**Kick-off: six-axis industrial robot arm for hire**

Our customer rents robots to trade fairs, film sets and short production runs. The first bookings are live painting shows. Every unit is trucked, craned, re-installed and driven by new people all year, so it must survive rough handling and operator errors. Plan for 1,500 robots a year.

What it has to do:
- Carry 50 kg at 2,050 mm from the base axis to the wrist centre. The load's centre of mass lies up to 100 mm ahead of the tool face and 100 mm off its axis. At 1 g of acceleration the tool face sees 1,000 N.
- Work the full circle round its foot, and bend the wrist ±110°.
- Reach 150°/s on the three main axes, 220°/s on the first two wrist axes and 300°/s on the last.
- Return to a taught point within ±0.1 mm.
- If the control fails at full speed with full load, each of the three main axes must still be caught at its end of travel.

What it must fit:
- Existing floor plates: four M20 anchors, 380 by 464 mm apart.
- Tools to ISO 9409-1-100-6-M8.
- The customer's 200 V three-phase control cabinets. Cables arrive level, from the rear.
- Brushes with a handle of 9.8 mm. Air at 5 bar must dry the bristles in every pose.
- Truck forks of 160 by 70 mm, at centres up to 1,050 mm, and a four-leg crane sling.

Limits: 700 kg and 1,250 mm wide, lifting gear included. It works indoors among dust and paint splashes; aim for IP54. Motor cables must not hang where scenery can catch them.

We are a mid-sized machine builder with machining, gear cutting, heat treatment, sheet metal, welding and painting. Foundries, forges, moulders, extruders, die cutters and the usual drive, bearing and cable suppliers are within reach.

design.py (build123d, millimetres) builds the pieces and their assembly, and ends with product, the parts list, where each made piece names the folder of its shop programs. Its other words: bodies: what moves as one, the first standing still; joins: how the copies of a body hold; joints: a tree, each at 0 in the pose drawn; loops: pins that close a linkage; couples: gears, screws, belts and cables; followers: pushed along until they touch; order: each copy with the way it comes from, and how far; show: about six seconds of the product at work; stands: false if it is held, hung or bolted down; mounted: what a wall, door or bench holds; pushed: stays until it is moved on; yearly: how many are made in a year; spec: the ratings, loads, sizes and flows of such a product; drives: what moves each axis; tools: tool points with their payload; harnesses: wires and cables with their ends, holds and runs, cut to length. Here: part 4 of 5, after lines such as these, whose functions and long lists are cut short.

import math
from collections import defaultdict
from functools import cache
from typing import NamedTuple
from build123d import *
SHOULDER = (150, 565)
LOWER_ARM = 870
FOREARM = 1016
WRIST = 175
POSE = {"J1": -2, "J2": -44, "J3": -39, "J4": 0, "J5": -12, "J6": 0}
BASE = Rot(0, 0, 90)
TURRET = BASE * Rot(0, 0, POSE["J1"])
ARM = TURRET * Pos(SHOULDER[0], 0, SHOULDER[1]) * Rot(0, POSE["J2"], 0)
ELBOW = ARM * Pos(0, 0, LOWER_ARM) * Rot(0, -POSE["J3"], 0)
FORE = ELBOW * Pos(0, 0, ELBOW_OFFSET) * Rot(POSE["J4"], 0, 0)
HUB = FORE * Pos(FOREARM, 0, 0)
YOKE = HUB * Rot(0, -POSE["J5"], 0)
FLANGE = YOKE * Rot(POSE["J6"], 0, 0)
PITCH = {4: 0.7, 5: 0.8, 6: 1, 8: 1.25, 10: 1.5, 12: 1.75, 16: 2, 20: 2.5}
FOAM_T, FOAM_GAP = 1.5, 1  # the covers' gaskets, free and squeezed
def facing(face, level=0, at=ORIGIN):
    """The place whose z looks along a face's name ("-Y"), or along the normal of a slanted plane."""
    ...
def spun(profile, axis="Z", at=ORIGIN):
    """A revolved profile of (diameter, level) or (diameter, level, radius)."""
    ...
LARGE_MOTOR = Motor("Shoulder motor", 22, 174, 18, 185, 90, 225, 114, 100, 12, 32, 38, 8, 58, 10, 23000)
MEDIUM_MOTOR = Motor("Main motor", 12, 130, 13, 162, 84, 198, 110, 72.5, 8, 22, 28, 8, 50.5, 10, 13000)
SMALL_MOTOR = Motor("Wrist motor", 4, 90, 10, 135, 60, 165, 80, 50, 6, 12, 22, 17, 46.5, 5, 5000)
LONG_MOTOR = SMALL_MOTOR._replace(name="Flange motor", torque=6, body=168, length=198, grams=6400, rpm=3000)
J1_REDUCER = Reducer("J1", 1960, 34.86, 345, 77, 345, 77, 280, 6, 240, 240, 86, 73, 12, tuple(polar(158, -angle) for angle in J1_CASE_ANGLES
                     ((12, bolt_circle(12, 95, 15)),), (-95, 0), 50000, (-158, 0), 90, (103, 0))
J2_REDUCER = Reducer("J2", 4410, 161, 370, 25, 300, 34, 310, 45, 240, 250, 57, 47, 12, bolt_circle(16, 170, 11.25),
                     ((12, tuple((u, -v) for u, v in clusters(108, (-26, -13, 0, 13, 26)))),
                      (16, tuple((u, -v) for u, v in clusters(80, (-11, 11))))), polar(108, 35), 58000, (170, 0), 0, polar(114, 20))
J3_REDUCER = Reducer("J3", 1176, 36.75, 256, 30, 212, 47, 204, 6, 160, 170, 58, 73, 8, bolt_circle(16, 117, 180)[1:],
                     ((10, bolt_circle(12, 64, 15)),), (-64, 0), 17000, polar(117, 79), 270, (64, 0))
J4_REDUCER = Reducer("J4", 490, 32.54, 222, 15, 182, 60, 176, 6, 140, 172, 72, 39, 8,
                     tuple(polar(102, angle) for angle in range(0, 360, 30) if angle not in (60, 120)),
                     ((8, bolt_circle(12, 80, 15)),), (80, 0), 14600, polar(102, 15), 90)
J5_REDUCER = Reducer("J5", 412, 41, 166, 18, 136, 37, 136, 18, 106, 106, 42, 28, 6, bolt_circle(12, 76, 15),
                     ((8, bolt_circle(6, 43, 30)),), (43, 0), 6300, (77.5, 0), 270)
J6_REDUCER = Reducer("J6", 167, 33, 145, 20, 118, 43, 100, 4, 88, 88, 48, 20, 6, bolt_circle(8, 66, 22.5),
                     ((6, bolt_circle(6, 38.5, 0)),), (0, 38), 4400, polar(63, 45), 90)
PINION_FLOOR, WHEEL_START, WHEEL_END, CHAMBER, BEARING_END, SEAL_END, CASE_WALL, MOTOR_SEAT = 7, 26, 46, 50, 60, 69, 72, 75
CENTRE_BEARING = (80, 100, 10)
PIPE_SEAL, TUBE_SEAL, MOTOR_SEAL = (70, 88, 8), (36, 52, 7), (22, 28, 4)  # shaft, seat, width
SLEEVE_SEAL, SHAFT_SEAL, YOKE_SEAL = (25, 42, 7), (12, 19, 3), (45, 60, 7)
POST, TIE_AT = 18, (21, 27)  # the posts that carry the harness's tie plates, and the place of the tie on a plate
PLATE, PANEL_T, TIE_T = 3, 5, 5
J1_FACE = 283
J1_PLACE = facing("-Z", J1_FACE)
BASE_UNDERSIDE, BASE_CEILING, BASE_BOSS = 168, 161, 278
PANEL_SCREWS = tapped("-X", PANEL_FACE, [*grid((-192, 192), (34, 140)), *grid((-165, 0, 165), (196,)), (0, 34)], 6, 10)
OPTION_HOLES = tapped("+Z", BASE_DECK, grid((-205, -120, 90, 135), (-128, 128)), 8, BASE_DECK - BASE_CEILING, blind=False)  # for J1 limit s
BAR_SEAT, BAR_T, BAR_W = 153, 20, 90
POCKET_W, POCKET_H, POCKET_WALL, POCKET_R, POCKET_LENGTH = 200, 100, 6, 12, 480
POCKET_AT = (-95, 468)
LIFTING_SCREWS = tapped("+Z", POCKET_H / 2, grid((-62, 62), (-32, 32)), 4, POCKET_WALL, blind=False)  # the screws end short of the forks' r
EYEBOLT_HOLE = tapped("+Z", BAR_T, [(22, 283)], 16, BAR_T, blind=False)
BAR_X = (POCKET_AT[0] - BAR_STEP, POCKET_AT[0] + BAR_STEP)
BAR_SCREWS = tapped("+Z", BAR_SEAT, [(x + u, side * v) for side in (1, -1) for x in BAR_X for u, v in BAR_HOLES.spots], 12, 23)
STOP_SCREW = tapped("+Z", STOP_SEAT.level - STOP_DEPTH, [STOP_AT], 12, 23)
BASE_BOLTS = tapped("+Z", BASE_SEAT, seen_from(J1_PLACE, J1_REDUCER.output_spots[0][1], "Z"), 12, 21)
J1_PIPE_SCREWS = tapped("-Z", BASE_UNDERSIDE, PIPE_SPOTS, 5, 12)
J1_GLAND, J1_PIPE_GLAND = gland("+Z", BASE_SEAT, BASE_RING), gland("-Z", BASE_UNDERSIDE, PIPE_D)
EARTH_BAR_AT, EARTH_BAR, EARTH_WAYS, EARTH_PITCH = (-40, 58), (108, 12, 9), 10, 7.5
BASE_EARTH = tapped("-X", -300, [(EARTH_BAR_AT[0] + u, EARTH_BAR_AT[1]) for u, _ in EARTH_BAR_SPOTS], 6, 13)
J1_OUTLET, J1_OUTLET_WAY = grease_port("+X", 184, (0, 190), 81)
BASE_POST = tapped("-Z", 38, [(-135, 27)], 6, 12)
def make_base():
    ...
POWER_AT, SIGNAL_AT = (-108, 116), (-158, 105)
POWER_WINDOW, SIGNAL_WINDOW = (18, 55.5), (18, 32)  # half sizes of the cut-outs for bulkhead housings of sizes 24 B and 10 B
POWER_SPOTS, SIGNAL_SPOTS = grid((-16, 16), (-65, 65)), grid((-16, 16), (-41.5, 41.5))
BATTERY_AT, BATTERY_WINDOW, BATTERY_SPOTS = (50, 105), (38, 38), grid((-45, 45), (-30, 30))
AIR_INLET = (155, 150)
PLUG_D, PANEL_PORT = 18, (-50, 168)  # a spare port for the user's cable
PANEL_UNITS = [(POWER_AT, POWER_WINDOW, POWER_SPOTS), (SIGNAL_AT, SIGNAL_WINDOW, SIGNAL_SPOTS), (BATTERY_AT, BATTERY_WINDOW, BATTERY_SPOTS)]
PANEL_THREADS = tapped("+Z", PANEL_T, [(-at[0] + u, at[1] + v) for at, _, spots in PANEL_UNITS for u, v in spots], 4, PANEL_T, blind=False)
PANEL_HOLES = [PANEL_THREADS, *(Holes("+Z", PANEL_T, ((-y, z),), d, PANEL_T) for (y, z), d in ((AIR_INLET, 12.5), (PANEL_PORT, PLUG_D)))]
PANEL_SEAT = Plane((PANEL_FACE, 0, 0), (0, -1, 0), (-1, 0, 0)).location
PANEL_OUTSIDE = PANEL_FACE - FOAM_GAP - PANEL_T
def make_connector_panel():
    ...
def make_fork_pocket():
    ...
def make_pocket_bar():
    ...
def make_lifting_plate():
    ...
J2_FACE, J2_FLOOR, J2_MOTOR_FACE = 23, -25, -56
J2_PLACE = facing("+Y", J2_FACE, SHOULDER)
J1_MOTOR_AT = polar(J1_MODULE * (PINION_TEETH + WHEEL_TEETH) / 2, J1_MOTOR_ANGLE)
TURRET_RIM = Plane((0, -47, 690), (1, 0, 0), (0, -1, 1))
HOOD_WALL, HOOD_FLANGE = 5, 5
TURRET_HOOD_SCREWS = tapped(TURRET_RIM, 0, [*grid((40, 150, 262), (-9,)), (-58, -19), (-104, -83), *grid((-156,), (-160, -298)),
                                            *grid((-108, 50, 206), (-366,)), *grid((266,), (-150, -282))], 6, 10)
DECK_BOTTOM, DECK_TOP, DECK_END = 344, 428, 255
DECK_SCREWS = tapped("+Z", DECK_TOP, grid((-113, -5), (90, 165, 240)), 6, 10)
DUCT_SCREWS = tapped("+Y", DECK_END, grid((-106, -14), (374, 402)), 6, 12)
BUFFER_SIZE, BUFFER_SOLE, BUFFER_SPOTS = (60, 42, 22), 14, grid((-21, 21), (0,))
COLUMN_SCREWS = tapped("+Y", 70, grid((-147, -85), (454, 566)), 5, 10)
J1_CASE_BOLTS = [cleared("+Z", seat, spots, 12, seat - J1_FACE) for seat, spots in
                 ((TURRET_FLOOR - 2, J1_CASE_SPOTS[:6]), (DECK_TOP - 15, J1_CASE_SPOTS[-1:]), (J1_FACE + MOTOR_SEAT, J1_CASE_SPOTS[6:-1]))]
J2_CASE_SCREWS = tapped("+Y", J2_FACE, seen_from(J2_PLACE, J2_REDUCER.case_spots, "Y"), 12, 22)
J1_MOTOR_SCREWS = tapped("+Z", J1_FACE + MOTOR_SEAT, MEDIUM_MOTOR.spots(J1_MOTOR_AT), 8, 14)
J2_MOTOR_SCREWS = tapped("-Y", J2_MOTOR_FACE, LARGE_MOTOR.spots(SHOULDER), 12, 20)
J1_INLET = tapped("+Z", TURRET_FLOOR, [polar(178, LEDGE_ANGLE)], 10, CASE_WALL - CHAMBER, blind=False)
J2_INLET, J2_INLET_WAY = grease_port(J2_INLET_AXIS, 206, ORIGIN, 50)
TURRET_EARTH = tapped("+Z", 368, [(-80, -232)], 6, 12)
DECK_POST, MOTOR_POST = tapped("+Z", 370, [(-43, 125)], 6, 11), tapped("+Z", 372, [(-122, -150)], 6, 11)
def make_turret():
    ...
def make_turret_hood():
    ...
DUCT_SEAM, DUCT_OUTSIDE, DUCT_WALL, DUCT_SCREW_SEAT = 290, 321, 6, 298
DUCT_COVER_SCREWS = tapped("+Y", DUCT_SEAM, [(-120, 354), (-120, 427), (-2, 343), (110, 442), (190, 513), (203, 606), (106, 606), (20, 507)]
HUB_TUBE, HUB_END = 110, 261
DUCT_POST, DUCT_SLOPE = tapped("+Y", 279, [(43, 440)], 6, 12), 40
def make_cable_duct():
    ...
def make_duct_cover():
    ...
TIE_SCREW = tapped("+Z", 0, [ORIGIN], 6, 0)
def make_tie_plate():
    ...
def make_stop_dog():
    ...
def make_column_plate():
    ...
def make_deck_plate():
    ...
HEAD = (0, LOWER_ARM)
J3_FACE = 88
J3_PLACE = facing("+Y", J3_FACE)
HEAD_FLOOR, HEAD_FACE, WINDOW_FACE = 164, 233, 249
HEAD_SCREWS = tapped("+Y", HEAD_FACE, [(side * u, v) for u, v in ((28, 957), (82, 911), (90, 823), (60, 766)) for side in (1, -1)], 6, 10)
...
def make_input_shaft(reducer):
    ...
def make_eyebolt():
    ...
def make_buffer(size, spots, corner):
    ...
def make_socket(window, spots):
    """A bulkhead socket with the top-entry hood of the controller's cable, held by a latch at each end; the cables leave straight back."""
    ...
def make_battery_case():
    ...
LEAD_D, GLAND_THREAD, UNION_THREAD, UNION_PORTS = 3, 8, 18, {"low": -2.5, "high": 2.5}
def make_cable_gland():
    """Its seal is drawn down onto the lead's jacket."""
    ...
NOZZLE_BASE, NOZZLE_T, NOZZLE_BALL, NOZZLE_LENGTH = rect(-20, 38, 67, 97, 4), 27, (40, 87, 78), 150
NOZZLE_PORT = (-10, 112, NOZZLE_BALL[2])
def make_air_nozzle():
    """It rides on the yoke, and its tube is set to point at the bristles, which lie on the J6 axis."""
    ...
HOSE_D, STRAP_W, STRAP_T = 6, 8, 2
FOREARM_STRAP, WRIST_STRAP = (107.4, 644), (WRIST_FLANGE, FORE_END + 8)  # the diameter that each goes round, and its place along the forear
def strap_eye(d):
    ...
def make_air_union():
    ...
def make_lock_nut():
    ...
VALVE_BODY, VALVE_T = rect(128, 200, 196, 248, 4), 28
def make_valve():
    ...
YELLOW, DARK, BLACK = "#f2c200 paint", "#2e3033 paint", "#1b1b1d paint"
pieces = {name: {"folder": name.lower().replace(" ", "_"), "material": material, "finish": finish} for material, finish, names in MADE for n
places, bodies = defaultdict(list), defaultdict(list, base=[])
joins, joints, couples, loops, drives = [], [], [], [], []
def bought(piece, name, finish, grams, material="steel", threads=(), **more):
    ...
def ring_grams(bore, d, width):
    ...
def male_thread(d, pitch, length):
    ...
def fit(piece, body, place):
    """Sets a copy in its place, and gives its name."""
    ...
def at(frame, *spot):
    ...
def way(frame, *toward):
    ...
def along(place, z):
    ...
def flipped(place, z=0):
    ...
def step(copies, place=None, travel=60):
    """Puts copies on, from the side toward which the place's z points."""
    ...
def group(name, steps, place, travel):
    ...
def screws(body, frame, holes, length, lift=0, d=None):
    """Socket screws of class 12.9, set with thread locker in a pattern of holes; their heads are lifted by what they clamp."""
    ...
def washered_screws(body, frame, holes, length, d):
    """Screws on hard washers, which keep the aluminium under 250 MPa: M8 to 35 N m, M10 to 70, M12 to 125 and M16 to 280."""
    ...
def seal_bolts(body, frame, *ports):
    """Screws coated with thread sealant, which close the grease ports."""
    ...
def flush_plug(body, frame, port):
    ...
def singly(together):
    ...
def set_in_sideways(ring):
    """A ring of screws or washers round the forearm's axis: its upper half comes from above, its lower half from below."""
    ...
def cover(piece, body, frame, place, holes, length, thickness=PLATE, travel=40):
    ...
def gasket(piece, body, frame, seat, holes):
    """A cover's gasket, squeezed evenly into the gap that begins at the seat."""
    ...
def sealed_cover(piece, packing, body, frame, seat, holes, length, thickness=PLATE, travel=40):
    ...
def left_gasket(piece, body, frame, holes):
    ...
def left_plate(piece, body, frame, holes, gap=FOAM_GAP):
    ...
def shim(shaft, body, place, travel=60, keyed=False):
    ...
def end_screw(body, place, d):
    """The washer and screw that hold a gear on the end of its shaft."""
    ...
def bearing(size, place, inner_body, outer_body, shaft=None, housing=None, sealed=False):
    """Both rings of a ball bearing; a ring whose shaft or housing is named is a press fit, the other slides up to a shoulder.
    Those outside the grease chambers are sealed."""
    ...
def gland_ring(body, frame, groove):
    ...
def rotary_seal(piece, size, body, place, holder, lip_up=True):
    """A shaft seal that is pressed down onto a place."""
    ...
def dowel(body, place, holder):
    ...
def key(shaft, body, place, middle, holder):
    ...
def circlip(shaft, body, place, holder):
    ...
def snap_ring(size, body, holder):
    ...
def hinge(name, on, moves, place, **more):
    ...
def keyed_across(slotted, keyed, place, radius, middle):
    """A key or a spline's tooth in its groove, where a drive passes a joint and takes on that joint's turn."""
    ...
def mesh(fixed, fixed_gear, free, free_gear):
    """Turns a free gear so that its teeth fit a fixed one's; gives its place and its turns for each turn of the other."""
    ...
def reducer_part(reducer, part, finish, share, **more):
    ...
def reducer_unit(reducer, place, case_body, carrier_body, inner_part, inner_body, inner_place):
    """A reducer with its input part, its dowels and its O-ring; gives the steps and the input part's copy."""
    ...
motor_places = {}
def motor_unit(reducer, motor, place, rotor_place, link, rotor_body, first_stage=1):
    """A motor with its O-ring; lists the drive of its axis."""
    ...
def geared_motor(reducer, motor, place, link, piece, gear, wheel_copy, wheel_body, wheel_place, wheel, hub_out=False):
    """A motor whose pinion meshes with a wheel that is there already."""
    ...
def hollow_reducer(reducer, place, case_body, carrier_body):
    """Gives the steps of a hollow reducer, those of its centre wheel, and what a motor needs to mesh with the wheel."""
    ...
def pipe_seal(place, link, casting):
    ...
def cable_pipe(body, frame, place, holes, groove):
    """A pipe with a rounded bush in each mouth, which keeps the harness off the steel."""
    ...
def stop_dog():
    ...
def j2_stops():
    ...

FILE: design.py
def shoulder_steps():
    """J1 is built upright on the base, with all its bolts from above; then come J2, J1's motor and the lower arm."""
    j1, j2 = TURRET * J1_PLACE, TURRET * J2_PLACE
    turret = fit("Turret", "turret", TURRET)
    j1_reducer, j1_wheel, wheel = hollow_reducer(J1_REDUCER, j1, "turret", "base")
    base = [step(fit("Base", "base", BASE)), *cable_pipe("base", BASE, facing("+Z", BASE_UNDERSIDE), J1_PIPE_SCREWS, J1_PIPE_GLAND), *tie_steps("base")]
    j1_steps = [{"group": "base", "steps": base}, step("@base"), *cover("Stop sleeve", "base", BASE, STOP_SCREW.places()[0], STOP_SCREW, 90, STOP_GRIP, 60),
                screws("base", BASE, OPTION_HOLES, 12), flush_plug("base", BASE, J1_OUTLET), {**gland_ring("base", BASE, J1_GLAND), "travel": 180},
                *group("J1 reducer", j1_reducer, BASE, 180), screws("base", BASE, BASE_BOLTS, 90, CARRIER_BOLTS[J1_REDUCER].depth), *j1_wheel,
                *group("turret", [step(turret), pipe_seal(j1, "turret", turret)], BASE, 120),
                *(screws("turret", TURRET, bolts, length, d=12) for bolts, length in zip(J1_CASE_BOLTS, (90, 150, 90))), *stop_dog()]
    j1_motor = geared_motor(J1_REDUCER, MEDIUM_MOTOR, TURRET * facing("-Z", J1_FACE + MOTOR_SEAT, J1_MOTOR_AT) * Rot(0, 0, 180), "turret", "J1 pinion",
                            J1_PINION, *wheel)
    j1_motor[-1] = {"put": ["@J1 motor"], "path": [way(TURRET, *move) for move in ((0, 0, 68), (0, -70, 0), (0, 0, 400))]}
    motor = TURRET * facing("+Y", J2_MOTOR_FACE, SHOULDER) * Rot(0, 0, 90)
    j2_reducer, gear = reducer_unit(J2_REDUCER, j2, "turret", "lower arm", reducer_part(J2_REDUCER, "input gear", "steel", 0.01), "J2 rotor", motor)
    hinge("J2 rotor", "turret", "J2 rotor", motor)
    j2_motor = [*motor_unit(J2_REDUCER, LARGE_MOTOR, motor, motor, "turret", "J2 rotor"), step(gear, motor),
                screws("J2 rotor", motor, end_thread(LARGE_MOTOR), 50, INPUT_NOSE)]
    v_ring = bought("Duct seal", f"V-ring seal for a shaft of {HUB_TUBE}", "black rubber", 14, "rubber NBR")
    bush = bought("Hub bush", f"push-in bell-mouth cable bush for a bore of {HUB_BUSH_SEAT.d}", "black plastic", 55, "PA6")
    joins.extend([copy, "Lower arm-1", "press"] for copy in ("Duct seal-1", "Hub bush-1"))
    return [*j1_steps, *seal_bolts("turret", TURRET, J1_INLET), flush_plug("turret", TURRET, J2_INLET), *tie_steps("turret", (0, 0, 130)),
            *group("J2 reducer", j2_reducer, j2, 320), screws("turret", TURRET, J2_CASE_SCREWS, 40, J2_REDUCER.flange_t),
            *group("J2 motor", j2_motor, flipped(motor), 360), screws("turret", TURRET, J2_MOTOR_SCREWS, 35, LARGE_MOTOR.flange_t),
            *j1_motor, screws("turret", TURRET, J1_MOTOR_SCREWS, 25, MEDIUM_MOTOR.flange_t), *j2_stops(),
            *group("lower arm", [step(fit("Lower arm", "lower arm", ARM)), *(gland_ring("lower arm", ARM, groove) for groove in DRAIN_GLANDS),
                                 *(flush_plug("lower arm", ARM, port) for port in (J2_OUTLET, J3_OUTLET))], j2, 60),
            *washered_screws("lower arm", ARM, ARM_BOLTS[0], 50, 12), *washered_screws("lower arm", ARM, ARM_BOLTS[1], 55, 16),
            step(fit(v_ring, "lower arm", ARM * facing("+Y", DECK_END)), j2, 20), step(fit(bush, "lower arm", ARM * facing("+Y", HUB_END)), j2, 40),
            *cover("Cable duct", "turret", TURRET, Pos(), DUCT_SCREWS, 16, DUCT_WALL)]  # on flange sealant


J5_SHAFT_PLACE = FORE * facing("+X")
J4_MOTOR_PLACE, J5_MOTOR_PLACE, J6_MOTOR_PLACE = (ELBOW * facing("+X", WRIST_MOTOR_FACE, spot) * Rot(0, 0, turn) for spot, turn in zip(WRIST_MOTORS, (270, 270, 180)))


def wrist_motor_screws(motor):
    return screws("elbow", ELBOW, WRIST_MOTOR_SCREWS[motor], 25, SMALL_MOTOR.flange_t)  # the lowest two take a 300 mm extension


def shrunk_muff(piece, body, mouth, shaft):
    muff = fit(piece, body, J5_SHAFT_PLACE * mouth)
    joins.append([muff, shaft, "press"])
    return step(muff, flipped(J5_SHAFT_PLACE * mouth))


def j6_drive_steps():
    """The J6 tube is fixed to its motor's coupling. Once the wrist is on, both go in from behind, guided by the J5 tube's bore."""
    rotor = along(J5_SHAFT_PLACE, WRIST_MOTOR_FACE)
    motor = [*motor_unit(J6_REDUCER, LONG_MOTOR, J6_MOTOR_PLACE, rotor, "elbow", "J6 shaft"), step(fit("J6 coupling", "J6 shaft", rotor), rotor),
             screws("J6 shaft", rotor, end_thread(LONG_MOTOR), 45, COUPLING_END - LONG_MOTOR.shaft_end)]
    shaft = fit("J6 drive tube", "J6 shaft", J5_SHAFT_PLACE)
    muffs = [shrunk_muff("J6 muff", "J6 shaft", facing(face, mouth), shaft) for face, mouth in zip(("+Z", "-Z"), J6_MOUTHS)]
    motor += group("inner tube", [step(shaft), *muffs], rotor, 40)
    pieces["Muff screw"] = {"bought": "ISO4026 M4x6"}  # with thread locker
    neck = min(J6_SPLINE.neck_profile(0))[0]
    for hole in MUFF_SCREWS:
        head = along(J5_SHAFT_PLACE, J6_MOUTHS[0]) * hole.places(6 - (J6_MUFF.d - neck) / 2)[0]
        motor.append(step(fit("Muff screw", "J6 shaft", head), head, 10))
    return [*group("J6 motor", motor, flipped(rotor), 900), wrist_motor_screws(2)]

def elbow_steps():
    """The elbow is built aside and bolted to the arm; then come the wrist's drives and the forearm."""
    j3, j4, forward = ELBOW * J3_PLACE, ELBOW * J4_PLACE, J5_SHAFT_PLACE
    housing = fit("Elbow housing", "elbow", ELBOW)
    j3_reducer, j3_wheel, wheel = hollow_reducer(J3_REDUCER, j3, "elbow", "lower arm")
    buffer = bought("Elbow buffer", "urethane buffer {} x {} x {}, 95 Shore A, on a steel sole".format(*J3_BUFFER_SIZE), "black rubber", 165)
    aside = [step(housing), pipe_seal(j3, "elbow", housing), *group("J3 reducer", j3_reducer + j3_wheel, j3, 90),
             screws("elbow", ELBOW, J3_CASE_SCREWS, 50, J3_REDUCER.flange_t),
             *(put for holes in J3_BUFFER_SCREWS for put in cover(buffer, "elbow", ELBOW, holes.face.location, holes, 16, 7)),
             *geared_motor(J3_REDUCER, MEDIUM_MOTOR, ELBOW * facing("+Y", J3_FACE - MOTOR_SEAT, J3_MOTOR_AT), "elbow", "J3 pinion", J3_PINION, *wheel),
             screws("elbow", ELBOW, J3_MOTOR_SCREWS, 25, MEDIUM_MOTOR.flange_t), *seal_bolts("elbow", ELBOW, J3_INLET, J4_PORTS)]
    steps = [gland_ring("lower arm", ARM, J3_GLAND), *group("elbow", aside, flipped(j3), 60), *washered_screws("lower arm", ARM, HEAD_BOLTS, 35, 10),
             *cable_pipe("lower arm", ARM, facing("-Y", HEAD_FLOOR, HEAD), J3_PIPE_SCREWS, J3_PIPE_GLAND)]
    drive_tube, j5_wheel = fit("J5 drive tube", "J5 tube", forward), fit("J5 wheel", "J5 tube", forward)
    joins.append([j5_wheel, drive_tube, "press"])
    tube_steps = [step(drive_tube), key(J5_WHEEL.keyed, "J5 tube", forward, WHEEL_KEY_AT, drive_tube), step(j5_wheel, flipped(forward)),
                  rotary_seal("Motor seal", MOTOR_SEAL, "J5 tube", flipped(forward, TUBE_START + MOTOR_SEAL[2]), drive_tube),
                  shrunk_muff("J5 muff", "J5 tube", facing("-Z", J5_MOUTH), drive_tube)]
    forearm = fit("Forearm", "forearm", FORE)
    forearm_steps = [step(forearm), rotary_seal("Tube seal", TUBE_SEAL, "forearm", flipped(forward, FORE_SEAT + TUBE_SEAL[2]), forearm),
                     gland_ring("forearm", FORE, J4_GLAND)]
    j4_reducer, j4_wheel_steps, j4_wheel = hollow_reducer(J4_REDUCER, j4, "elbow", "forearm")
    washers, collar_screws = washered_screws("forearm", FORE, FORE_BOLTS, 60, 8)
    steps += [*group("drive tube", tube_steps, forward, 100),
              step(bearing(TUBE_BEARING, along(forward, TUBE_BEARING_AT), "J5 tube", "elbow", drive_tube), flipped(forward), 200),
              snap_ring(35, "J5 tube", drive_tube), snap_ring(47, "elbow", housing), *group("J4 reducer", j4_reducer + j4_wheel_steps, j4, 760),
              screws("elbow", ELBOW, J4_CASE_SCREWS, 35, J4_REDUCER.flange_t),
              *group("forearm", forearm_steps, forward, 650), *set_in_sideways(washers), *set_in_sideways(collar_screws),
              dowel("forearm", FORE * WRIST_DOWEL.places()[0], forearm), gland_ring("forearm", FORE, WRIST_GLAND)]
    steps += [*geared_motor(J4_REDUCER, SMALL_MOTOR, J4_MOTOR_PLACE, "elbow", "Wrist pinion", WRIST_PINION, *j4_wheel), wrist_motor_screws(0),
              *geared_motor(J5_REDUCER, SMALL_MOTOR, J5_MOTOR_PLACE, "elbow", "Wrist pinion", WRIST_PINION, j5_wheel, "J5 tube", forward, J5_WHEEL, hub_out=True),
              wrist_motor_screws(1)]
    hinge("J5 tube", "elbow", "J5 tube", along(forward, TUBE_BEARING_AT + 3))
    return steps


def wrist_reducer(reducer, place, carrier_body, on, mate, mate_body, mate_place):
    """A wrist reducer, with the mitre gear on its input shaft set to mesh with its mate."""
    body, gear, thread = reducer.name + " input", INPUT_MITRES[reducer], input_thread(reducer)
    shaft, ratio = mesh(mate_place, gear, place * input_place(reducer), gear)
    steps, _ = reducer_unit(reducer, place, "yoke", carrier_body, reducer_part(reducer, "input shaft", "steel", 0.037, threads=[thread]), body, shaft)
    copy = fit(reducer.name + " mitre gear", body, shaft)
    hinge(body, on, body, along(shaft, 60))
    couples.append({"follows": mate_body, "drive": body, "ratio": ratio, "between": [mate, copy]})
    steps += [shim(gear.keyed, body, flipped(shaft, gear.blank.outside[-1][1] + SHIM), keyed=True), step(copy, flipped(shaft)),
              *end_screw(body, flipped(shaft, gear.blank.inside[1][1]), thread.d)]
    return group(reducer.name + " reducer", steps, shaft, 90)


def cross_shaft(body, place, turned):
    """A cartridge with its two bearings and its cross shaft; gives the steps and the shaft's copy."""
    cartridge, shaft = fit("Bearing cartridge", "yoke", place), fit("Cross shaft", body, turned)
    inner, outer = (bearing(SMALL_BEARING, along(place, z), body, "yoke", shaft) for z in (SMALL_MOUNT, CARTRIDGE_END - SMALL_BEARING[2]))
    loaded = [step(shaft), shim(12, body, along(place, SMALL_MOUNT - SHIM), 90), step(inner, place, 90), step(fit("Bearing spacer", body, place), place, 90)]
    steps = [step(cartridge), *group(body + " and bearing", loaded, flipped(place), 90), step(outer, place), key(12, body, turned, SPUR_KEY_AT, shaft)]
    return group(body, steps, place, 110), shaft


def wrist_steps():
    """The hub takes its two nested pinion shafts aside, and is slid onto the J5 tube and bolted on; then the yoke is built round it."""
    back, left = flipped(J5_SHAFT_PLACE, FOREARM), YOKE * facing("+Y")
    sleeve, j5_shaft, j6_shaft = fit("Bearing sleeve", "forearm", back), fit("J5 pinion shaft", "J5 shaft", back), fit("J6 pinion shaft", "J6 shaft", back)
    # Each bearing is pressed onto its shaft by the inner ring, and its outer ring slides.
    outer = [step(j5_shaft), shim(25, "J5 shaft", along(back, LARGE_MOUNT - SHIM), 170),
             step(bearing(PINION_BEARING, along(back, LARGE_MOUNT), "J5 shaft", "forearm", j5_shaft), back, 170),
             rotary_seal("Shaft seal", SHAFT_SEAL, "J5 shaft", flipped(back, SHAFT_SEAL_AT + SHAFT_SEAL[2]), j5_shaft)]
    inner = [step(j6_shaft), shim(12, "J6 shaft", along(back, SMALL_MOUNT - SHIM), 220),
             step(bearing(SMALL_BEARING, along(back, SMALL_MOUNT), "J6 shaft", "J5 shaft", j6_shaft), back, 220)]
    shafts = [step(sleeve), rotary_seal("Sleeve seal", SLEEVE_SEAL, "forearm", flipped(back, SLEEVE_SEAL_END), sleeve),
              *group("J5 pinion", outer, flipped(back), 170),
              step(bearing(PINION_BEARING, along(back, SLEEVE_END - PINION_BEARING[2]), "J5 shaft", "forearm", j5_shaft, sealed=True), back),
              shim(25, "J5 shaft", along(back, SLEEVE_END)), circlip(25, "J5 shaft", along(back, SLEEVE_END + SHIM), j5_shaft),
              *group("J6 pinion", inner, flipped(back), 220),
              step(bearing(TAIL_BEARING, along(back, J5_TAIL - TAIL_BEARING[2]), "J6 shaft", "J5 shaft", j6_shaft, sealed=True), back),
              shim(12, "J6 shaft", along(back, J5_TAIL)), circlip(12, "J6 shaft", along(back, J5_TAIL + SHIM), j6_shaft)]
    hub = fit("Wrist hub", "forearm", HUB)
    first, mitre_ratio = mesh(back, J6_SHAFT, left, CROSS_SHAFT)
    second, spur_ratio = mesh(first, SPUR_GEAR, left * Pos(*CROSS_AT), SPUR_GEAR)
    first_steps, first_shaft = cross_shaft("first cross shaft", left, first)
    second_steps, second_shaft = cross_shaft("second cross shaft", left * Pos(*CROSS_AT), second)
    spurs = [fit("Spur gear", "first spur gear", first), fit("Spur gear", "second cross shaft", second)]
    flange = FLANGE * facing("+X")
    aside = [step(hub), *group("pinion shafts", shafts, back, 200), screws("forearm", HUB, SLEEVE_SCREWS, 16, SLEEVE_END + SLEEVE_SEAT),
             gland_ring("forearm", HUB, J5_GLAND), flush_plug("forearm", HUB, HUB_OUTLET),
             rotary_seal("Yoke seal", YOKE_SEAL, "forearm", along(left, YOKE_SEAL_SEAT.level - YOKE_SEAL_SEAT.depth), hub, lip_up=False),
             step(bearing(YOKE_BEARING, along(left, HUB_SIDE - YOKE_BEARING[2]), "yoke", "forearm", housing=hub, sealed=True), left)]
    steps = [*group("wrist hub", aside, J5_SHAFT_PLACE, 90), *set_in_sideways(screws("forearm", FORE, WRIST_SCREWS, 35, HUB_COLLAR - HUB_BACK)),
             step(fit("Wrist yoke", "yoke", YOKE), flange, 170),
             *wrist_reducer(J5_REDUCER, YOKE * J5_PLACE, "forearm", "forearm", j5_shaft, "J5 shaft", back),
             screws("yoke", YOKE, J5_CASE_SCREWS, 30, J5_REDUCER.flange_t), screws("forearm", HUB, J5_CARRIER_SCREWS, 60, CARRIER_BOLTS[J5_REDUCER].depth),
             step(fit(reducer_part(J5_REDUCER, "end cap", BLACK, 0.02), "yoke", YOKE * J5_PLACE), flipped(left), 20),
             gland_ring("yoke", YOKE, CARTRIDGE_GLAND),
             *first_steps, *second_steps, *(screws("yoke", YOKE, holes, 12, CARTRIDGE_END - CHEEK_FLOOR) for holes in CARTRIDGE_SCREWS),
             step(spurs[0], left), *end_screw("first cross shaft", along(first, SPUR_END), 5),
             step(spurs[1], left), *end_screw("second cross shaft", along(second, SPUR_END), 5),
             *wrist_reducer(J6_REDUCER, YOKE * J6_PLACE, "flange", "yoke", second_shaft, "second cross shaft", second),
             screws("yoke", YOKE, J6_CASE_SCREWS, 30, J6_REDUCER.flange_t),
             step(fit("Wrist gasket", "yoke", YOKE * facing("-Y", CHEEK_FACE + (GASKET_T + GASKET_GAP) / 2)), left),
             *left_plate("Wrist plate", "yoke", YOKE, CHEEK_SCREWS, GASKET_GAP), *(flush_plug("yoke", YOKE, port) for port in (WRIST_INLET, YOKE_OUTLET)),
             step(fit("Tool flange", "flange", flange), flange), screws("flange", flange, FLANGE_BOLTS, 16, d=6)]
    hinge("J5 shaft", "forearm", "J5 shaft", along(back, LARGE_MOUNT))
    hinge("J6 shaft", "forearm", "J6 shaft", along(back, SMALL_MOUNT))
    hinge("first cross shaft", "forearm", "first cross shaft", along(first, SMALL_MOUNT))
    hinge("first spur gear", "yoke", "first spur gear", along(first, SPUR_KEY_AT))
    keyed_across("J5 tube", "J5 shaft", back, J5_SPLINE.across(0) / 2, (J5_SPLINE_AT + J5_TAIL) / 2)
    keyed_across("first spur gear", "first cross shaft", first, 6.7, SPUR_KEY_AT)
    hinge("second cross shaft", "yoke", "second cross shaft", along(second, CHEEK_FLOOR))
    couples.extend([{"follows": "first spur gear", "drive": "second cross shaft", "ratio": spur_ratio, "between": spurs},
                    {"follows": "J6 shaft", "drive": "first cross shaft", "ratio": mitre_ratio, "between": [j6_shaft, first_shaft]}])
    return steps


def air_union():
    union = bought("Air union", "bulkhead Y union, for a 6 mm hose outside and two of 3 mm inside, M12x1, with face seal", "nickel", 25, "brass")
    pieces[union]["threads"] = male_thread(AIR_OUTLET.d, AIR_OUTLET.pitch, UNION_THREAD)
    return union


def blind_plug(body, place, holder):
    plug = fit(bought("Blind plug", f"push-in sealing plug for a hole of {PLUG_D}", "black rubber", 1.5, "TPE"), body, place)
    joins.append([plug, holder, "press"])
    return step(plug, place, 15)


def panel_steps():
    panel = along(BASE * PANEL_SEAT, FOAM_GAP)
    units = [bought("Power socket", "heavy-duty modular bulkhead connector 24 B, with top-entry hood: 3 x (1 x 70 A + 4 x 16 A), 2 x (3 x 40 A), 12 x 10 A, PE",
                    "#9a9da0 paint", 780, "aluminium"),
             bought("Socket", "heavy-duty bulkhead connector 10 B, with top-entry hood: 42 x 10 A", "#9a9da0 paint", 420, "aluminium"),
             bought("Battery case", "battery case with four alkaline D cells, 6 V, and 0.5 A fuse", "black plastic", 700, "ABS")]
    pieces["Lock nut"] = {"bought": "ISO4035 M12x1"}
    steps = [step(fit("Connector panel", "base", panel)),
             step([fit(unit, "base", panel * Pos(-y, z, PANEL_T)) for unit, ((y, z), _, _) in zip(units, PANEL_UNITS)], panel, 80),
             {**screws("base", panel, PANEL_THREADS, 10, 5), "travel": 75},
             blind_plug("base", panel * PANEL_HOLES[-1].places()[0], "Connector panel-1"),
             step(fit(air_union(), "base", panel * Pos(-AIR_INLET[0], AIR_INLET[1], PANEL_T)), panel, 30),
             step(fit("Lock nut", "base", flipped(panel * Pos(-AIR_INLET[0], AIR_INLET[1]))), flipped(panel), 30)]
    return [gasket("Panel gasket", "base", BASE, PANEL_SEAT, PANEL_SCREWS), *group("panel", steps, panel, 80),
            screws("base", BASE, PANEL_SCREWS, 14, FOAM_GAP + PANEL_T)]


def tool_steps():
    face = FLANGE * facing("+X", WRIST)
    pieces["Set screw"] = {"bought": "ISO4026 M5x8"}
    lead_gland = bought("Cable gland", "cable gland M12x1.5 for 2 to 5 mm, IP68, with face seal", "black plastic", 4, "PA6")
    pieces[lead_gland]["threads"] = male_thread(LEAD_OUTLET.d, LEAD_OUTLET.pitch, GLAND_THREAD)
    outlets = [fit(piece, "elbow", ELBOW * hole.places()[0]) for piece, hole in ((air_union(), AIR_OUTLET), (lead_gland, LEAD_OUTLET))]
    nozzle = bought("Air nozzle", "ball-jointed air nozzle 1 mm, on a base with a rotary 6 mm push-in port", "#8d9094 paint", 130, "aluminium")
    valve = bought("Valve", "3/2 solenoid valve 24 V 2 W with 6 mm push-in ports", "#8d9094 paint", 220, "aluminium")
    brush, clamp = bought("Brush", "round bristle brush, long handle", "#b9b4a8 paint", 20, "beech"), face * BRUSH_SCREW.places(-BRUSH_PLAY / 2)[0]
    straps = []
    for name, (d, x), holder in (("Forearm strap", FOREARM_STRAP, "Forearm-1"), ("Wrist strap", WRIST_STRAP, "Wrist hub-1")):
        strap = bought(name, "rubber strap clip with an eye for 6 mm hose", "black rubber", d / 16, "rubber EPDM")
        straps.append(fit(strap, "forearm", FORE * Pos(x, 0, 0)))
        joins.append([straps[-1], holder, "clamp"])
    return [{"put": straps, "in_place": "tied"}, step(outlets, ELBOW * J4_PLACE, 25),
            *cover(valve, "elbow", ELBOW, Pos(), VALVE_SCREWS, 35, VALVE_T), *cover(nozzle, "yoke", YOKE, Pos(), NOZZLE_SCREWS, 35, NOZZLE_T),
            dowel("flange", face * Pos(*TOOL_DOWEL.spots[0]), "Tool flange-1"),
            *cover("Brush holder", "flange", FLANGE * facing("+X"), Pos(0, 0, WRIST), TOOL_SCREWS, 20, HOLDER_T),
            step(fit(brush, "flange", face), face, 90), step(fit("Set screw", "flange", clamp), clamp, 15)]


def make_brush():
    handle = BRUSH_D - BRUSH_PLAY
    return spun([(0, BRUSH_START), (handle, BRUSH_START), (handle, BRUSH_TIP - 90), (7, BRUSH_TIP - 30), (10, BRUSH_TIP - 20, 15), (1, BRUSH_TIP), (0, BRUSH_TIP)])


TIES = {"base": ("base", BASE * BASE_POST.places()[0]), "turret": ("turret", TURRET * MOTOR_POST.places()[0] * Rot(0, 0, -90)),
        "deck": ("turret", TURRET * DECK_POST.places()[0] * Rot(0, 0, 90)), "duct": ("turret", TURRET * DUCT_POST.places()[0] * Rot(0, 0, 180 - DUCT_SLOPE)),
        "arm": ("lower arm", ARM * ARM_POST.places()[0] * Rot(0, 0, -90)), "head": ("lower arm", ARM * HEAD_POST.places()[0] * Rot(0, 0, -90)),
        "elbow": ("elbow", ELBOW * ELBOW_POST.places()[0] * Rot(0, 0, 90)), "bay": ("elbow", ELBOW * BAY_POST.places()[0])}


def tie_steps(name, *path):
    body, place = TIES[name]
    return [{"put": [fit("Tie plate", body, place)], "path": [way(place, *move) for move in ((0, 0, 20), *path)]}, screws(body, place, TIE_SCREW, 14, TIE_T)]


def closing_steps():
    """The covers, which go on over the harness."""
    return [*sealed_cover("Deck plate", "Deck gasket", "turret", TURRET, Pos(0, 0, DECK_TOP), DECK_SCREWS, 12, travel=12),
            left_gasket("Column gasket", "turret", TURRET, COLUMN_SCREWS), *left_plate("Column plate", "turret", TURRET, COLUMN_SCREWS),
            left_gasket("Duct gasket", "turret", TURRET, DUCT_COVER_SCREWS),
            *cover("Duct cover", "turret", TURRET, Pos(0, FOAM_GAP, 0), DUCT_COVER_SCREWS, 16, FOAM_GAP + DUCT_SCREW_SEAT - DUCT_SEAM),
            *sealed_cover("Turret hood", "Turret hood gasket", "turret", TURRET, TURRET_RIM.location, TURRET_HOOD_SCREWS, 14, HOOD_FLANGE, 200),
            left_gasket("Arm gasket", "lower arm", ARM, WINDOW_SCREWS), *left_plate("Arm plate", "lower arm", ARM, WINDOW_SCREWS),
            left_gasket("Head gasket", "lower arm", ARM, HEAD_SCREWS), *left_plate("Head plate", "lower arm", ARM, HEAD_SCREWS),
            blind_plug("lower arm", ARM * facing("+Y", HEAD_FACE + FOAM_GAP + PLATE, *HEAD_PORT.spots), "Head plate-1"),
            *sealed_cover("Elbow plate", "Elbow gasket", "elbow", ELBOW, facing("-Y", ELBOW_END), ELBOW_SCREWS, 12),
            *sealed_cover("Elbow hood", "Elbow hood gasket", "elbow", ELBOW, ELBOW_RIM.location, ELBOW_HOOD_SCREWS, 14, HOOD_FLANGE, 200)]


def transport_steps():
    steps = []
    eyebolt = bought("Eyebolt", "lifting eyebolt M16 x 20", "zinc steel", 280)  # the eye of DIN 580, on a short shank
    pieces[eyebolt]["threads"] = male_thread(16, PITCH[16], BAR_T)
    for side, name in ((1, "left fork pocket"), (-1, "right fork pocket")):
        frame = BASE * Pos(POCKET_AT[0], side * POCKET_AT[1], BAR_SEAT + BAR_T + POCKET_H / 2)
        pocket = fit("Fork pocket", "base", frame)
        bars, eyes = [], []
        for x, outward in zip(BAR_X, (-1, 1)):
            turned_over = Pos(0, 0, BAR_T) * Rot(0, 180, 0) if outward != side else Pos()
            bars.append(fit("Pocket bar", "base", BASE * Pos(x, 0, BAR_SEAT) * Rot(0, 0, 90 - 90 * side) * turned_over))
            u, v = EYEBOLT_HOLE.spots[0]
            eyes.append(fit(eyebolt, "base", BASE * Pos(x + outward * u, side * v, BAR_SEAT + BAR_T)))
        joins.extend([bar, pocket, "weld"] for bar in bars)  # MAG fillet welds
        bolts = BAR_SCREWS._replace(spots=tuple(spot for spot in BAR_SCREWS.spots if spot[1] * side > 0))
        steps += [*group(name, [step(pocket), step(bars, flipped(BASE))], BASE, 20), *singly({**screws("base", BASE, bolts, 40, BAR_T), "travel": 110}),
                  step(eyes, BASE, 25), *cover("Lifting plate", "base", frame, Pos(0, 0, POCKET_H / 2), LIFTING_SCREWS, 10, PANEL_T)]
    return steps


EARTHS = {"turret": ("turret", TURRET, TURRET_EARTH, 10, (-1, 0, 0)), "arm": ("lower arm", ARM, ARM_EARTH, 2.5, (0, 0, 1)),
          "elbow": ("elbow", ELBOW, ELBOW_EARTH, 2.5, (0, 0, 1))}  # body, frame, screw, mm2, and the way the wire leaves


def earth_steps():
    """The earth bar in the base, and a serrated washer on the bare spot face of each other link that holds live wires."""
    bar = bought("Earth bar", f"brass earth bar, {EARTH_WAYS} screw terminals to 16 mm2", "brass", 95, "brass")
    washer = bought("Earth washer", "serrated lock washer DIN 6798 A 6.4", "zinc steel", ring_grams(*EARTH_WASHER))
    return [*cover(bar, "base", BASE, facing("-X", BASE_EARTH.level, EARTH_BAR_AT), BASE_EARTH, 20, EARTH_BAR[2]),
            *(step(fit(washer, body, frame * hole.places()[0]), frame * hole.places()[0], 20) for body, frame, hole, *_ in EARTHS.values())]


earth_screws = {name: screws(body, frame, hole, 12, EARTH_WASHER[2] + LUG_T) for name, (body, frame, hole, *_) in EARTHS.items()}
order = [*shoulder_steps(), *elbow_steps(), *wrist_steps(), *j6_drive_steps(), *tool_steps(),
         *tie_steps("deck"), *tie_steps("duct"), *tie_steps("arm"), *tie_steps("head", (0, 0, 30)), *tie_steps("elbow", (0, 0, 30)),
         *tie_steps("bay", (0, -20, 0), (0, 0, 120)),
         *earth_steps(), *earth_screws.values(), *panel_steps(), *closing_steps(), *transport_steps()]

# ---------------------------------------------------------------- Harness
# The controller stands in a cabinet of its own, with breaker and fuses; its two-channel stop circuit cuts the amplifier and the brake supply.
# Power socket, 200 V three-phase from the six-axis amplifier: J2 (28 A, 62 at peak) on the 70 A contacts, J1 and J3 (13.4 A, 29) on
# the 40 A ones, the wrist's motors (4.6 A, 10) on the 16 A ones, and 90 V, 0.4 A to each brake on the 10 A ones.
# Earth goes from the leading contact on the socket's frame to the bar in the base, and from there to each motor, the turret, the arm and the elbow.
# Signal socket: 5 V, 0.3 A and a serial pair from the axis board to each encoder, and 24 V, 0.1 A from an output to the valve.
# Battery case: 6 V and a return of its own to each encoder, which keeps its count with the controller unplugged.
# The harness is tied on both sides of each joint with the axis at the middle of its range, and the ties at J1 and J3 stand as far along the axis as the rooms go.
# The stretches along these axes alone would take 560 and 400 degrees a metre each way at most. So the air goes through two 3 mm hoses, which bear 600,
# as the valve's lead does; the loose wires bear 750 and the screened pairs 800.
# Where it moves it is greased, runs in braided sleeves and meets only the nylon bushes.
MOTOR_LEADS = {LARGE_MOTOR: (10, 28, "M40 6"), MEDIUM_MOTOR: (2.5, 13.4, "M17 6"), SMALL_MOTOR: (0.75, 4.6, "Mini-Fit 2x3"),
               LONG_MOTOR: (0.75, 4.6, "Mini-Fit 2x3")}  # mm2, amps, plug
PHASE_PINS, BRAKE_PINS = {"J2": 1, "J1": 4, "J3": 7, "J4": 10, "J5": 14, "J6": 18}, 22  # the first of each in the power socket
HOSE, THIN_HOSE = {"kind": "PU hose 6x4", "d": HOSE_D}, {"kind": "PU hose 3x2.1", "d": 3}

FREE_LENGTH = {"power": 240, "signal": 265, "battery": 165, "base": 51.5, "fork": 18, "turret": 622, "deck": 606, "duct": 226, "arm": 470, "head": 581, "elbow": 484,
               "bay": 180, "J1 motor": 190, "J1 encoder": 260, "J2 motor": 305, "J2 encoder": 325, "J3 motor": 105, "J3 encoder": 120, "J4 motor": 185,
               "J4 encoder": 200, "crest": 192, "J5 motor": 75, "J5 encoder": 95, "J6 motor": 120, "J6 encoder": 105, "gland": 175, "valve air": 440,
               "valve coil": 460, "forearm": 745, "wrist": 189, "nozzle": 425, "compressor": 205, "earth bar": 180, "turret earth": 82, "arm earth": 105,
               "elbow earth": 165, "low inlet": 282, "high inlet": 288, "low outlet": 138, "high outlet": 130}
BUNDLE = {"base": 22, "deck": 16, "turret": 16, "duct": 16, "arm": 16, "head": 16, "elbow": 16, "bay": 11}
X, Y, Z = (1, 0, 0), (0, 1, 0), (0, 0, 1)


def end(copy, by, frame, spot, out, **more):
    return {"on": copy, "by": by, "at": at(frame, *spot), "out": way(frame, *out), **more}


def hold(frame, spot, toward, **more):
    return {"at": at(frame, *spot), "along": way(frame, *toward), **more}


def led(frame, *spots):
    return [at(frame, *spot) for spot in spots]


def run(start, finish, *points):
    return [start, FREE_LENGTH[finish], *points, finish]


def flex(size, colour):
    return f"{size} mm2 PTFE flex 600 V {colour}"


def fine(colour, size=0.25):
    return f"{size} mm2 PTFE flex {colour}"


def braided(via):
    return {"via": via, "cover": "braid"}


def arm_harness():
    ends = {name: end("Connector panel-1", f"heavy-duty {ways}", BASE, (PANEL_OUTSIDE + 12, *spot), X, drawn=socket, amps=amps, row=Z)
            for name, socket, ways, spot, amps in (("power", "Power socket-1", 33, POWER_AT, 70), ("signal", "Socket-1", 42, SIGNAL_AT, 10))}
    bar_top = (BASE_EARTH.level - EARTH_BAR[2] / 2, EARTH_BAR_AT[0], EARTH_BAR_AT[1] + EARTH_BAR[1] / 2)
    ends |= {"battery": end("Battery case-1", "JST XH 12", BASE, (PANEL_OUTSIDE + 62, *BATTERY_AT), X, row=Z),
             "earth bar": end("Earth bar-1", "ferrule", BASE, bar_top, Z, row=way(BASE, *Y), pitch=EARTH_PITCH),
             "valve coil": end("Valve-1", "M8 3", ELBOW, (168, VALVE_MIDDLE, VALVE_BODY[0][1]), (0, 0, -1), fitted_in_place=True)}
    wires = [["PE", "power.PE", "earth bar.1", flex(10, "green-yellow")]]
    for k, (name, (_, frame, hole, size, out)) in enumerate(EARTHS.items(), 1):
        seat, screw = hole.places(EARTH_WASHER[2])[0], earth_screws[name]["put"][0]
        ends[name + " earth"] = end(screw, "ring M6", frame, tuple(seat.position), out, row=way(frame * seat))
        wires.append(["PE", f"earth bar.{k + 1}", name + " earth.1", flex(size, "green-yellow")])
    for port, rise in UNION_PORTS.items():
        ends[port + " inlet"] = end("Air union-2", "fitting", BASE * Pos(0, 0, rise), (PANEL_OUTSIDE + UNION_THREAD, *AIR_INLET), X)
        ends[port + " outlet"] = end("Air union-1", "fitting", ELBOW * Pos(0, 0, rise), (AIR_OUTLET.level - UNION_THREAD, *AIR_OUTLET.spots[0]), (-1, 0, 0))
    cables = [*({**THIN_HOSE, "from": port + " inlet", "to": port + " outlet"} for port in UNION_PORTS),
              {"kind": "2x0.14 PUR robot cable", "d": LEAD_D, "from": "signal", "to": "valve coil",
               "cores": [["+24V", "37", "1", "brown", 0.1], ["VALVE", "38", "3", "blue", 0.1]]}]
    for k, axis in enumerate(POSE):
        motor, place, housing, cap = motor_places[axis]
        size, amps, power_plug = MOTOR_LEADS[motor]
        small = motor in SOCKET_BLOCKS
        for name, signal, plug in (("motor", False, power_plug), ("encoder", True, "Micro-Fit 2x4" if small else "M12 8")):
            socket = place * motor_socket(motor, signal)
            ends[f"{axis} {name}"] = end(cap if signal and not small else housing, plug, socket, (0, 0, 0), Z, row=way(socket, *Y), keyed="marked with its axis",
                                         **({"exit": PLUG_EXITS[axis]} if axis in PLUG_EXITS else {}))
        lead, encoder = axis + " motor.", axis + " encoder."
        wires += [[f"{axis} {phase}", f"power.{PHASE_PINS[axis] + pin}", f"{lead}{pin + 1}", flex(size, colour), amps]
                  for pin, (phase, colour) in enumerate(zip("UVW", ("red", "white", "black")))]
        wires += [["PE", f"earth bar.{k + 5}", lead + "4", flex(size, "green-yellow")],
                  [axis + " BRAKE+", f"power.{BRAKE_PINS + 2 * k}", lead + "5", flex(0.5, "brown"), 0.4],
                  [axis + " BRAKE-", f"power.{BRAKE_PINS + 2 * k + 1}", lead + "6", flex(0.5, "blue"), 0.4],
                  ["+5V", f"signal.{6 * k + 1}", encoder + "1", fine("red", 0.34), 0.3], ["0V", f"signal.{6 * k + 2}", encoder + "2", fine("black", 0.34), 0.3],
                  ["BAT+", f"battery.{2 * k + 1}", encoder + "5", fine("orange"), 0.01], ["BAT-", f"battery.{2 * k + 2}", encoder + "7", fine("violet"), 0.01]]
        pair = [(axis + " SD+", 3, "green", 0.02), (axis + " SD-", 4, "yellow", 0.02), ("FG", 6, "screen", 0)]
        cables.append({"kind": "2x0.14 screened twisted pair PTFE robot cable", "d": 2.5, "from": "signal", "to": axis + " encoder",
                       "cores": [[net, str(6 * k + pin), str(pin), *core] for net, pin, *core in pair]})
    holds = {name: hold(place, (*TIE_AT, TIE_T + 1 + BUNDLE[name] / 2), X, tie=f"Tie plate-{k}") for k, (name, (_, place)) in enumerate(TIES.items(), 1)}
    holds |= {"fan": hold(BASE, (-165, 0, 24), X), "fork": hold(BASE, (-96, 0, 22), X), "crest": hold(ELBOW, (-99, -15, 222), Y)}
    holds["gland"] = hold(ELBOW, (LEAD_OUTLET.level + 13, *LEAD_OUTLET.spots[0]), X, by="Cable gland-1")
    runs = [*({"via": run("fan", name), "cover": "ties"} for name in ("power", "signal", "battery")),
            *(run("fan", name) for name in ("earth bar", "low inlet", "high inlet")), braided(run("fan", "base")), braided(run("base", "fork")),
            braided(run("fork", "turret", *led(BASE, (-24, -12, 48), (0, -15, 180), (0, -15, 330)), *led(TURRET, (-8, -22, 372), (-40, -60, 395)))),
            braided(run("fork", "deck", *led(BASE, (-24, 10, 46), (0, 12, 180), (0, 12, 330)), *led(TURRET, (-8, 18, 370), (-35, 55, 390)))),
            braided(run("deck", "duct", *led(TURRET, (-66, 240, 385), (-45, 284, 401)))),
            braided(run("duct", "arm", *led(TURRET, (110, 294, 531), (150, 245, 565)), *led(ARM, (0, 190, 70)))),
            {"via": run("arm", "head"), "cover": "sleeve"},
            braided(run("head", "elbow", *led(ARM, (0, 202, 848), (0, 150, LOWER_ARM + 4)), *led(ELBOW, (4, 50, 0), (14, -60, -10), (32, -150, -8)))),
            {"via": run("elbow", "bay"), "cover": "sleeve"}, braided(run("bay", "crest", *led(ELBOW, (-88, -70, 165)))),
            *(run(name, name + " earth") for name in EARTHS),
            *(run("elbow", name) for name in ("low outlet", "high outlet", "gland")),
            run("gland", "valve coil", *led(ELBOW, (320, -135, 0), (320, -100, 70), (205, -125, 105)))]
    for unit in ("motor", "encoder"):
        branches = [run("turret", "J1 " + unit), run("turret", "J2 " + unit, *led(TURRET, (-40, -250, 395))), run("elbow", "J3 " + unit),
                    run("bay", "J4 " + unit, *led(ELBOW, (-95, -76, 170))), run("crest", "J5 " + unit), run("bay", "J6 " + unit)]
        runs += [braided(branch) for branch in branches]
    # It is laid while all covers are off; then come the earth screws, and the panel is plugged while it is held off the base.
    return {"name": "Arm", "after": f"Earth washer-{len(EARTHS)}", "ends": ends, "holds": holds, "runs": runs, "wires": wires, "cables": cables}


def valve_hose():
    return {"name": "Valve hose", "cables": [{**HOSE, "from": "union", "to": "valve air"}], "holds": {},
            "ends": {"union": end("Air union-1", "fitting", ELBOW, (AIR_OUTLET.level + 16, *AIR_OUTLET.spots[0]), X),
                     "valve air": end("Valve-1", "fitting", ELBOW, (188, VALVE_MIDDLE, VALVE_BODY[0][1]), (0, 0, -1))},
            "runs": [run("union", "valve air", *led(ELBOW, (290, -200, 0), (320, -160, 70), (225, -135, 125)))]}


def tool_hose():
    """Drying air from the valve, in one loop over the forearm and another past J5, to the nozzle on the yoke."""
    return {"name": "Tool hose", "cables": [{**HOSE, "from": "valve", "to": "nozzle"}],
            "ends": {"valve": end("Valve-1", "fitting", ELBOW, (VALVE_BODY[1][0], VALVE_MIDDLE, 232), X),
                     "nozzle": end("Air nozzle-1", "fitting", YOKE, NOZZLE_PORT, Y)},
            "holds": {name: hold(FORE, (x, 0, strap_eye(d)), X, by=f"{name.capitalize()} strap-1")
                      for name, (d, x) in (("forearm", FOREARM_STRAP), ("wrist", WRIST_STRAP))},
            "runs": [run("valve", "forearm", *led(FORE, (275, -130, -20), (310, -92, -25), (345, -65, 50), (490, -25, 125))), run("forearm", "wrist"),
                     run("wrist", "nozzle", *led(HUB, (-120, 30, 125), (-85, 140, 150), (-35, 195, 105)))]}


def supply_hose():
    return {"name": "Air supply", "cables": [{**HOSE, "from": "union", "to": "compressor"}], "holds": {}, "runs": [run("union", "compressor")],
            "ends": {"union": end("Air union-2", "fitting", BASE, (PANEL_OUTSIDE - 16, *AIR_INLET), (-1, 0, 0)),
                     "compressor": {"by": "open", "at": at(BASE, -450, 120, 4), "out": way(BASE, *X)}}}


VALVE_MIDDLE = VALVE_SCREWS.level - VALVE_T / 2
PLUG_EXITS = {"J1": way(TURRET, 0, -1, 0), "J2": way(TURRET, -1, 0, 0), "J3": way(ELBOW, *Z)}
harnesses = [arm_harness(), valve_hose(), tool_hose(), supply_hose()]


def placed(piece, shape):
    return [place * shape for place in places[piece]]


if __name__ == "__main__":
    assembly = Compound(children=[
        *placed("Turret", make_turret()),  # Turret
        *placed("J1 wheel", make_j1_wheel()),  # J1 wheel
        *placed("Base", make_base()),  # Base
        *placed("Stop sleeve", make_stop_sleeve()),  # Stop sleeve
        *placed("Cable pipe", make_cable_pipe()),  # Cable pipe
        *placed("Tie plate", make_tie_plate()),  # Tie plate
        *placed("J1 pinion", make_j1_pinion()),  # J1 pinion
        *placed("Lower arm", make_lower_arm()),  # Lower arm
        *placed("Cable duct", make_cable_duct()),  # Cable duct
        *placed("Elbow housing", make_elbow_housing()),  # Elbow housing
        *placed("J3 wheel", make_j3_wheel()),  # J3 wheel
        *placed("J3 pinion", make_j3_pinion()),  # J3 pinion
        *placed("J5 drive tube", make_j5_drive_tube()),  # J5 drive tube
        *placed("J5 wheel", make_j5_wheel()),  # J5 wheel
        *placed("Forearm", make_forearm()),  # Forearm
        *placed("J4 wheel", make_j4_wheel()),  # J4 wheel
        *placed("Wrist pinion", make_wrist_pinion()),  # Wrist pinion
        *placed("J6 drive tube", make_j6_drive_tube()),  # J6 drive tube
        *placed("Bearing sleeve", make_bearing_sleeve()),  # Bearing sleeve
        *placed("J5 pinion shaft", make_j5_pinion_shaft()),  # J5 pinion shaft
        *placed("J6 pinion shaft", make_j6_pinion_shaft()),  # J6 pinion shaft
        *placed("Wrist hub", make_wrist_hub()),  # Wrist hub
        *placed("Bearing cartridge", make_bearing_cartridge()),  # Bearing cartridge
        *placed("Cross shaft", make_cross_shaft()),  # Cross shaft
        *placed("Spur gear", make_spur_gear()),  # Spur gear
        *placed("Wrist yoke", make_wrist_yoke()),  # Wrist yoke
        *placed("J5 mitre gear", make_j5_mitre_gear()),  # J5 mitre gear
        *placed("J6 mitre gear", make_j6_mitre_gear()),  # J6 mitre gear
        *placed("Wrist gasket", make_wrist_gasket()),  # Wrist gasket
        *placed("Wrist plate", make_wrist_plate()),  # Wrist plate
        *placed("Tool flange", make_tool_flange()),  # Tool flange
        *placed("Brush holder", make_brush_holder()),  # Brush holder
        *placed("Connector panel", make_connector_panel()),  # Connector panel
        *placed("Deck plate", make_deck_plate()),  # Deck plate
        *placed("Duct cover", make_duct_cover()),  # Duct cover
        *placed("Turret hood", make_turret_hood()),  # Turret hood
        *placed("Arm plate", make_arm_plate()),  # Arm plate
        *placed("Head plate", make_head_plate()),  # Head plate
        *placed("Elbow plate", make_elbow_plate()),  # Elbow plate
        *placed("Elbow hood", make_elbow_hood()),  # Elbow hood
        *placed("Fork pocket", make_fork_pocket()),  # Fork pocket
        *placed("Pocket bar", make_pocket_bar()),  # Pocket bar
        *placed("Lifting plate", make_lifting_plate()),  # Lifting plate
        *placed("Stop dog", make_stop_dog()),  # Stop dog
        *placed("Crush sleeve", make_crush_sleeve()),  # Crush sleeve
        *placed("Column plate", make_column_plate()),  # Column plate
        *placed("Bearing spacer", make_bearing_spacer()),  # Bearing spacer
        *placed("Bearing plate", make_bearing_plate()),  # Bearing plate
        *placed("J6 coupling", make_j6_coupling()),  # J6 coupling
        *placed("J5 muff", make_muff(J5_MUFF)),  # J5 muff
        *placed("J6 muff", make_muff(J6_MUFF)),  # J6 muff
        *placed("Panel gasket", make_cover_gasket("Panel gasket")),  # Panel gasket
        *placed("Deck gasket", make_cover_gasket("Deck gasket")),  # Deck gasket
        *placed("Column gasket", make_cover_gasket("Column gasket")),  # Column gasket
        *placed("Turret hood gasket", make_cover_gasket("Turret hood gasket")),  # Turret hood gasket
        *placed("Duct gasket", make_cover_gasket("Duct gasket")),  # Duct gasket
        *placed("Arm gasket", make_cover_gasket("Arm gasket")),  # Arm gasket
        *placed("Head gasket", make_cover_gasket("Head gasket")),  # Head gasket
        *placed("Elbow gasket", make_cover_gasket("Elbow gasket")),  # Elbow gasket
        *placed("Elbow hood gasket", make_cover_gasket("Elbow hood gasket")),  # Elbow hood gasket
        *placed("Main motor housing", make_motor_housing(MEDIUM_MOTOR)),  # Main motor housing
        *placed("Main motor stator", make_motor_stator(MEDIUM_MOTOR)),  # Main motor stator
        *placed("Main motor brake", make_motor_brake(MEDIUM_MOTOR)),  # Main motor brake
        *placed("Main motor encoder cap", make_encoder_cap(MEDIUM_MOTOR)),  # Main motor encoder cap
        *placed("Main motor encoder board", make_encoder_board(MEDIUM_MOTOR)),  # Main motor encoder board
        *placed("Main motor rotor", make_motor_rotor(MEDIUM_MOTOR)),  # Main motor rotor
        *placed("Shoulder motor housing", make_motor_housing(LARGE_MOTOR)),  # Shoulder motor housing
        *placed("Shoulder motor stator", make_motor_stator(LARGE_MOTOR)),  # Shoulder motor stator
        *placed("Shoulder motor brake", make_motor_brake(LARGE_MOTOR)),  # Shoulder motor brake
        *placed("Shoulder motor encoder cap", make_encoder_cap(LARGE_MOTOR)),  # Shoulder motor encoder cap
        *placed("Shoulder motor encoder board", make_encoder_board(LARGE_MOTOR)),  # Shoulder motor encoder board
        *placed("Shoulder motor rotor", make_motor_rotor(LARGE_MOTOR)),  # Shoulder motor rotor
        *placed("Wrist motor housing", make_motor_housing(SMALL_MOTOR)),  # Wrist motor housing
        *placed("Wrist motor stator", make_motor_stator(SMALL_MOTOR)),  # Wrist motor stator
        *placed("Wrist motor brake", make_motor_brake(SMALL_MOTOR)),  # Wrist motor brake
        *placed("Wrist motor encoder cap", make_encoder_cap(SMALL_MOTOR)),  # Wrist motor encoder cap
        *placed("Wrist motor encoder board", make_encoder_board(SMALL_MOTOR)),  # Wrist motor encoder board
        *placed("Wrist motor rotor", make_motor_rotor(SMALL_MOTOR)),  # Wrist motor rotor
        *placed("Flange motor housing", make_motor_housing(LONG_MOTOR)),  # Flange motor housing
        *placed("Flange motor stator", make_motor_stator(LONG_MOTOR)),  # Flange motor stator
        *placed("Flange motor brake", make_motor_brake(LONG_MOTOR)),  # Flange motor brake
        *placed("Flange motor encoder cap", make_encoder_cap(LONG_MOTOR)),  # Flange motor encoder cap
        *placed("Flange motor encoder board", make_encoder_board(LONG_MOTOR)),  # Flange motor encoder board
        *placed("Flange motor rotor", make_motor_rotor(LONG_MOTOR)),  # Flange motor rotor
        *placed("J1 reducer carrier", make_reducer_carrier(J1_REDUCER)),  # J1 reducer carrier
        *placed("J1 reducer case", make_reducer_case(J1_REDUCER)),  # J1 reducer case
        *placed("J1 lip seal", make_lip_seal(J1_REDUCER.core, J1_REDUCER.core + 14, 6)),  # J1 lip seal
        *placed("J1 main bearing", make_main_bearing(J1_REDUCER)),  # J1 main bearing
        *placed("J1 centre gear", make_centre_gear(J1_REDUCER)),  # J1 centre gear
        *placed("J2 reducer carrier", make_reducer_carrier(J2_REDUCER)),  # J2 reducer carrier
        *placed("J2 reducer case", make_reducer_case(J2_REDUCER)),  # J2 reducer case
        *placed("J2 lip seal", make_lip_seal(J2_REDUCER.core, J2_REDUCER.core + 14, 6)),  # J2 lip seal
        *placed("J2 main bearing", make_main_bearing(J2_REDUCER)),  # J2 main bearing
        *placed("J3 reducer carrier", make_reducer_carrier(J3_REDUCER)),  # J3 reducer carrier
        *placed("J3 reducer case", make_reducer_case(J3_REDUCER)),  # J3 reducer case
        *placed("J3 lip seal", make_lip_seal(J3_REDUCER.core, J3_REDUCER.core + 14, 6)),  # J3 lip seal
        *placed("J3 main bearing", make_main_bearing(J3_REDUCER)),  # J3 main bearing
        *placed("J3 centre gear", make_centre_gear(J3_REDUCER)),  # J3 centre gear
        *placed("J4 reducer carrier", make_reducer_carrier(J4_REDUCER)),  # J4 reducer carrier
        *placed("J4 reducer case", make_reducer_case(J4_REDUCER)),  # J4 reducer case
        *placed("J4 lip seal", make_lip_seal(J4_REDUCER.core, J4_REDUCER.core + 14, 6)),  # J4 lip seal
        *placed("J4 main bearing", make_main_bearing(J4_REDUCER)),  # J4 main bearing
        *placed("J4 centre gear", make_centre_gear(J4_REDUCER)),  # J4 centre gear
        *placed("J5 reducer carrier", make_reducer_carrier(J5_REDUCER)),  # J5 reducer carrier
        *placed("J5 reducer case", make_reducer_case(J5_REDUCER)),  # J5 reducer case
        *placed("J5 lip seal", make_lip_seal(J5_REDUCER.core, J5_REDUCER.core + 14, 6)),  # J5 lip seal
        *placed("J5 main bearing", make_main_bearing(J5_REDUCER)),  # J5 main bearing
        *placed("J5 input shaft", make_input_shaft(J5_REDUCER)),  # J5 input shaft
        *placed("J5 end cap", make_end_cap(J5_REDUCER)),  # J5 end cap
        *placed("J6 reducer carrier", make_reducer_carrier(J6_REDUCER)),  # J6 reducer carrier
        *placed("J6 reducer case", make_reducer_case(J6_REDUCER)),  # J6 reducer case
        *placed("J6 lip seal", make_lip_seal(J6_REDUCER.core, J6_REDUCER.core + 14, 6)),  # J6 lip seal
        *placed("J6 main bearing", make_main_bearing(J6_REDUCER)),  # J6 main bearing
        *placed("J6 input shaft", make_input_shaft(J6_REDUCER)),  # J6 input shaft
        *placed("Dowel", make_dowel()),  # Dowel
        *placed("J2 input gear", make_j2_input_gear()),  # J2 input gear
        *placed("Buffer", make_buffer(BUFFER_SIZE, BUFFER_SPOTS, 16)),  # Buffer
        *placed("Cable gland", make_cable_gland()),  # Cable gland
        *placed("Air nozzle", make_air_nozzle()),  # Air nozzle
        *placed("Valve", make_valve()),  # Valve
        *placed("Brush", make_brush()),  # Brush
        *placed("Socket", make_socket(SIGNAL_WINDOW, SIGNAL_SPOTS)),  # Socket
        *placed("Power socket", make_socket(POWER_WINDOW, POWER_SPOTS)),  # Power socket
        *placed("Earth bar", make_earth_bar()),  # Earth bar
        *placed("Earth washer", make_earth_washer()),  # Earth washer
        *placed("Elbow buffer", make_buffer(J3_BUFFER_SIZE, J3_BUFFER_SPOTS, 6)),  # Elbow buffer
        *placed("Shoulder screw", make_shoulder_screw()),  # Shoulder screw
        *placed("Pipe bush", make_pipe_bush()),  # Pipe bush
        *placed("Hub bush", make_hub_bush()),  # Hub bush
        *placed("Blind plug", make_blind_plug()),  # Blind plug
        *placed("Duct seal", make_v_ring()),  # Duct seal
        *placed("Battery case", make_battery_case()),  # Battery case
        *placed("Air union", make_air_union()),  # Air union
        *placed("Lock nut", make_lock_nut()),  # Lock nut
        *placed("Eyebolt", make_eyebolt()),  # Eyebolt
        *placed("Bearing 6816 inner ring", make_inner_ring(CENTRE_BEARING)),  # Bearing 6816 inner ring
        *placed("Bearing 6816 outer ring", make_outer_ring(CENTRE_BEARING)),  # Bearing 6816 outer ring
        *placed("Bearing 6807 inner ring", make_inner_ring(TUBE_BEARING)),  # Bearing 6807 inner ring
        *placed("Bearing 6807 outer ring", make_outer_ring(TUBE_BEARING)),  # Bearing 6807 outer ring
        *placed("Bearing 6005 inner ring", make_inner_ring(PINION_BEARING)),  # Bearing 6005 inner ring
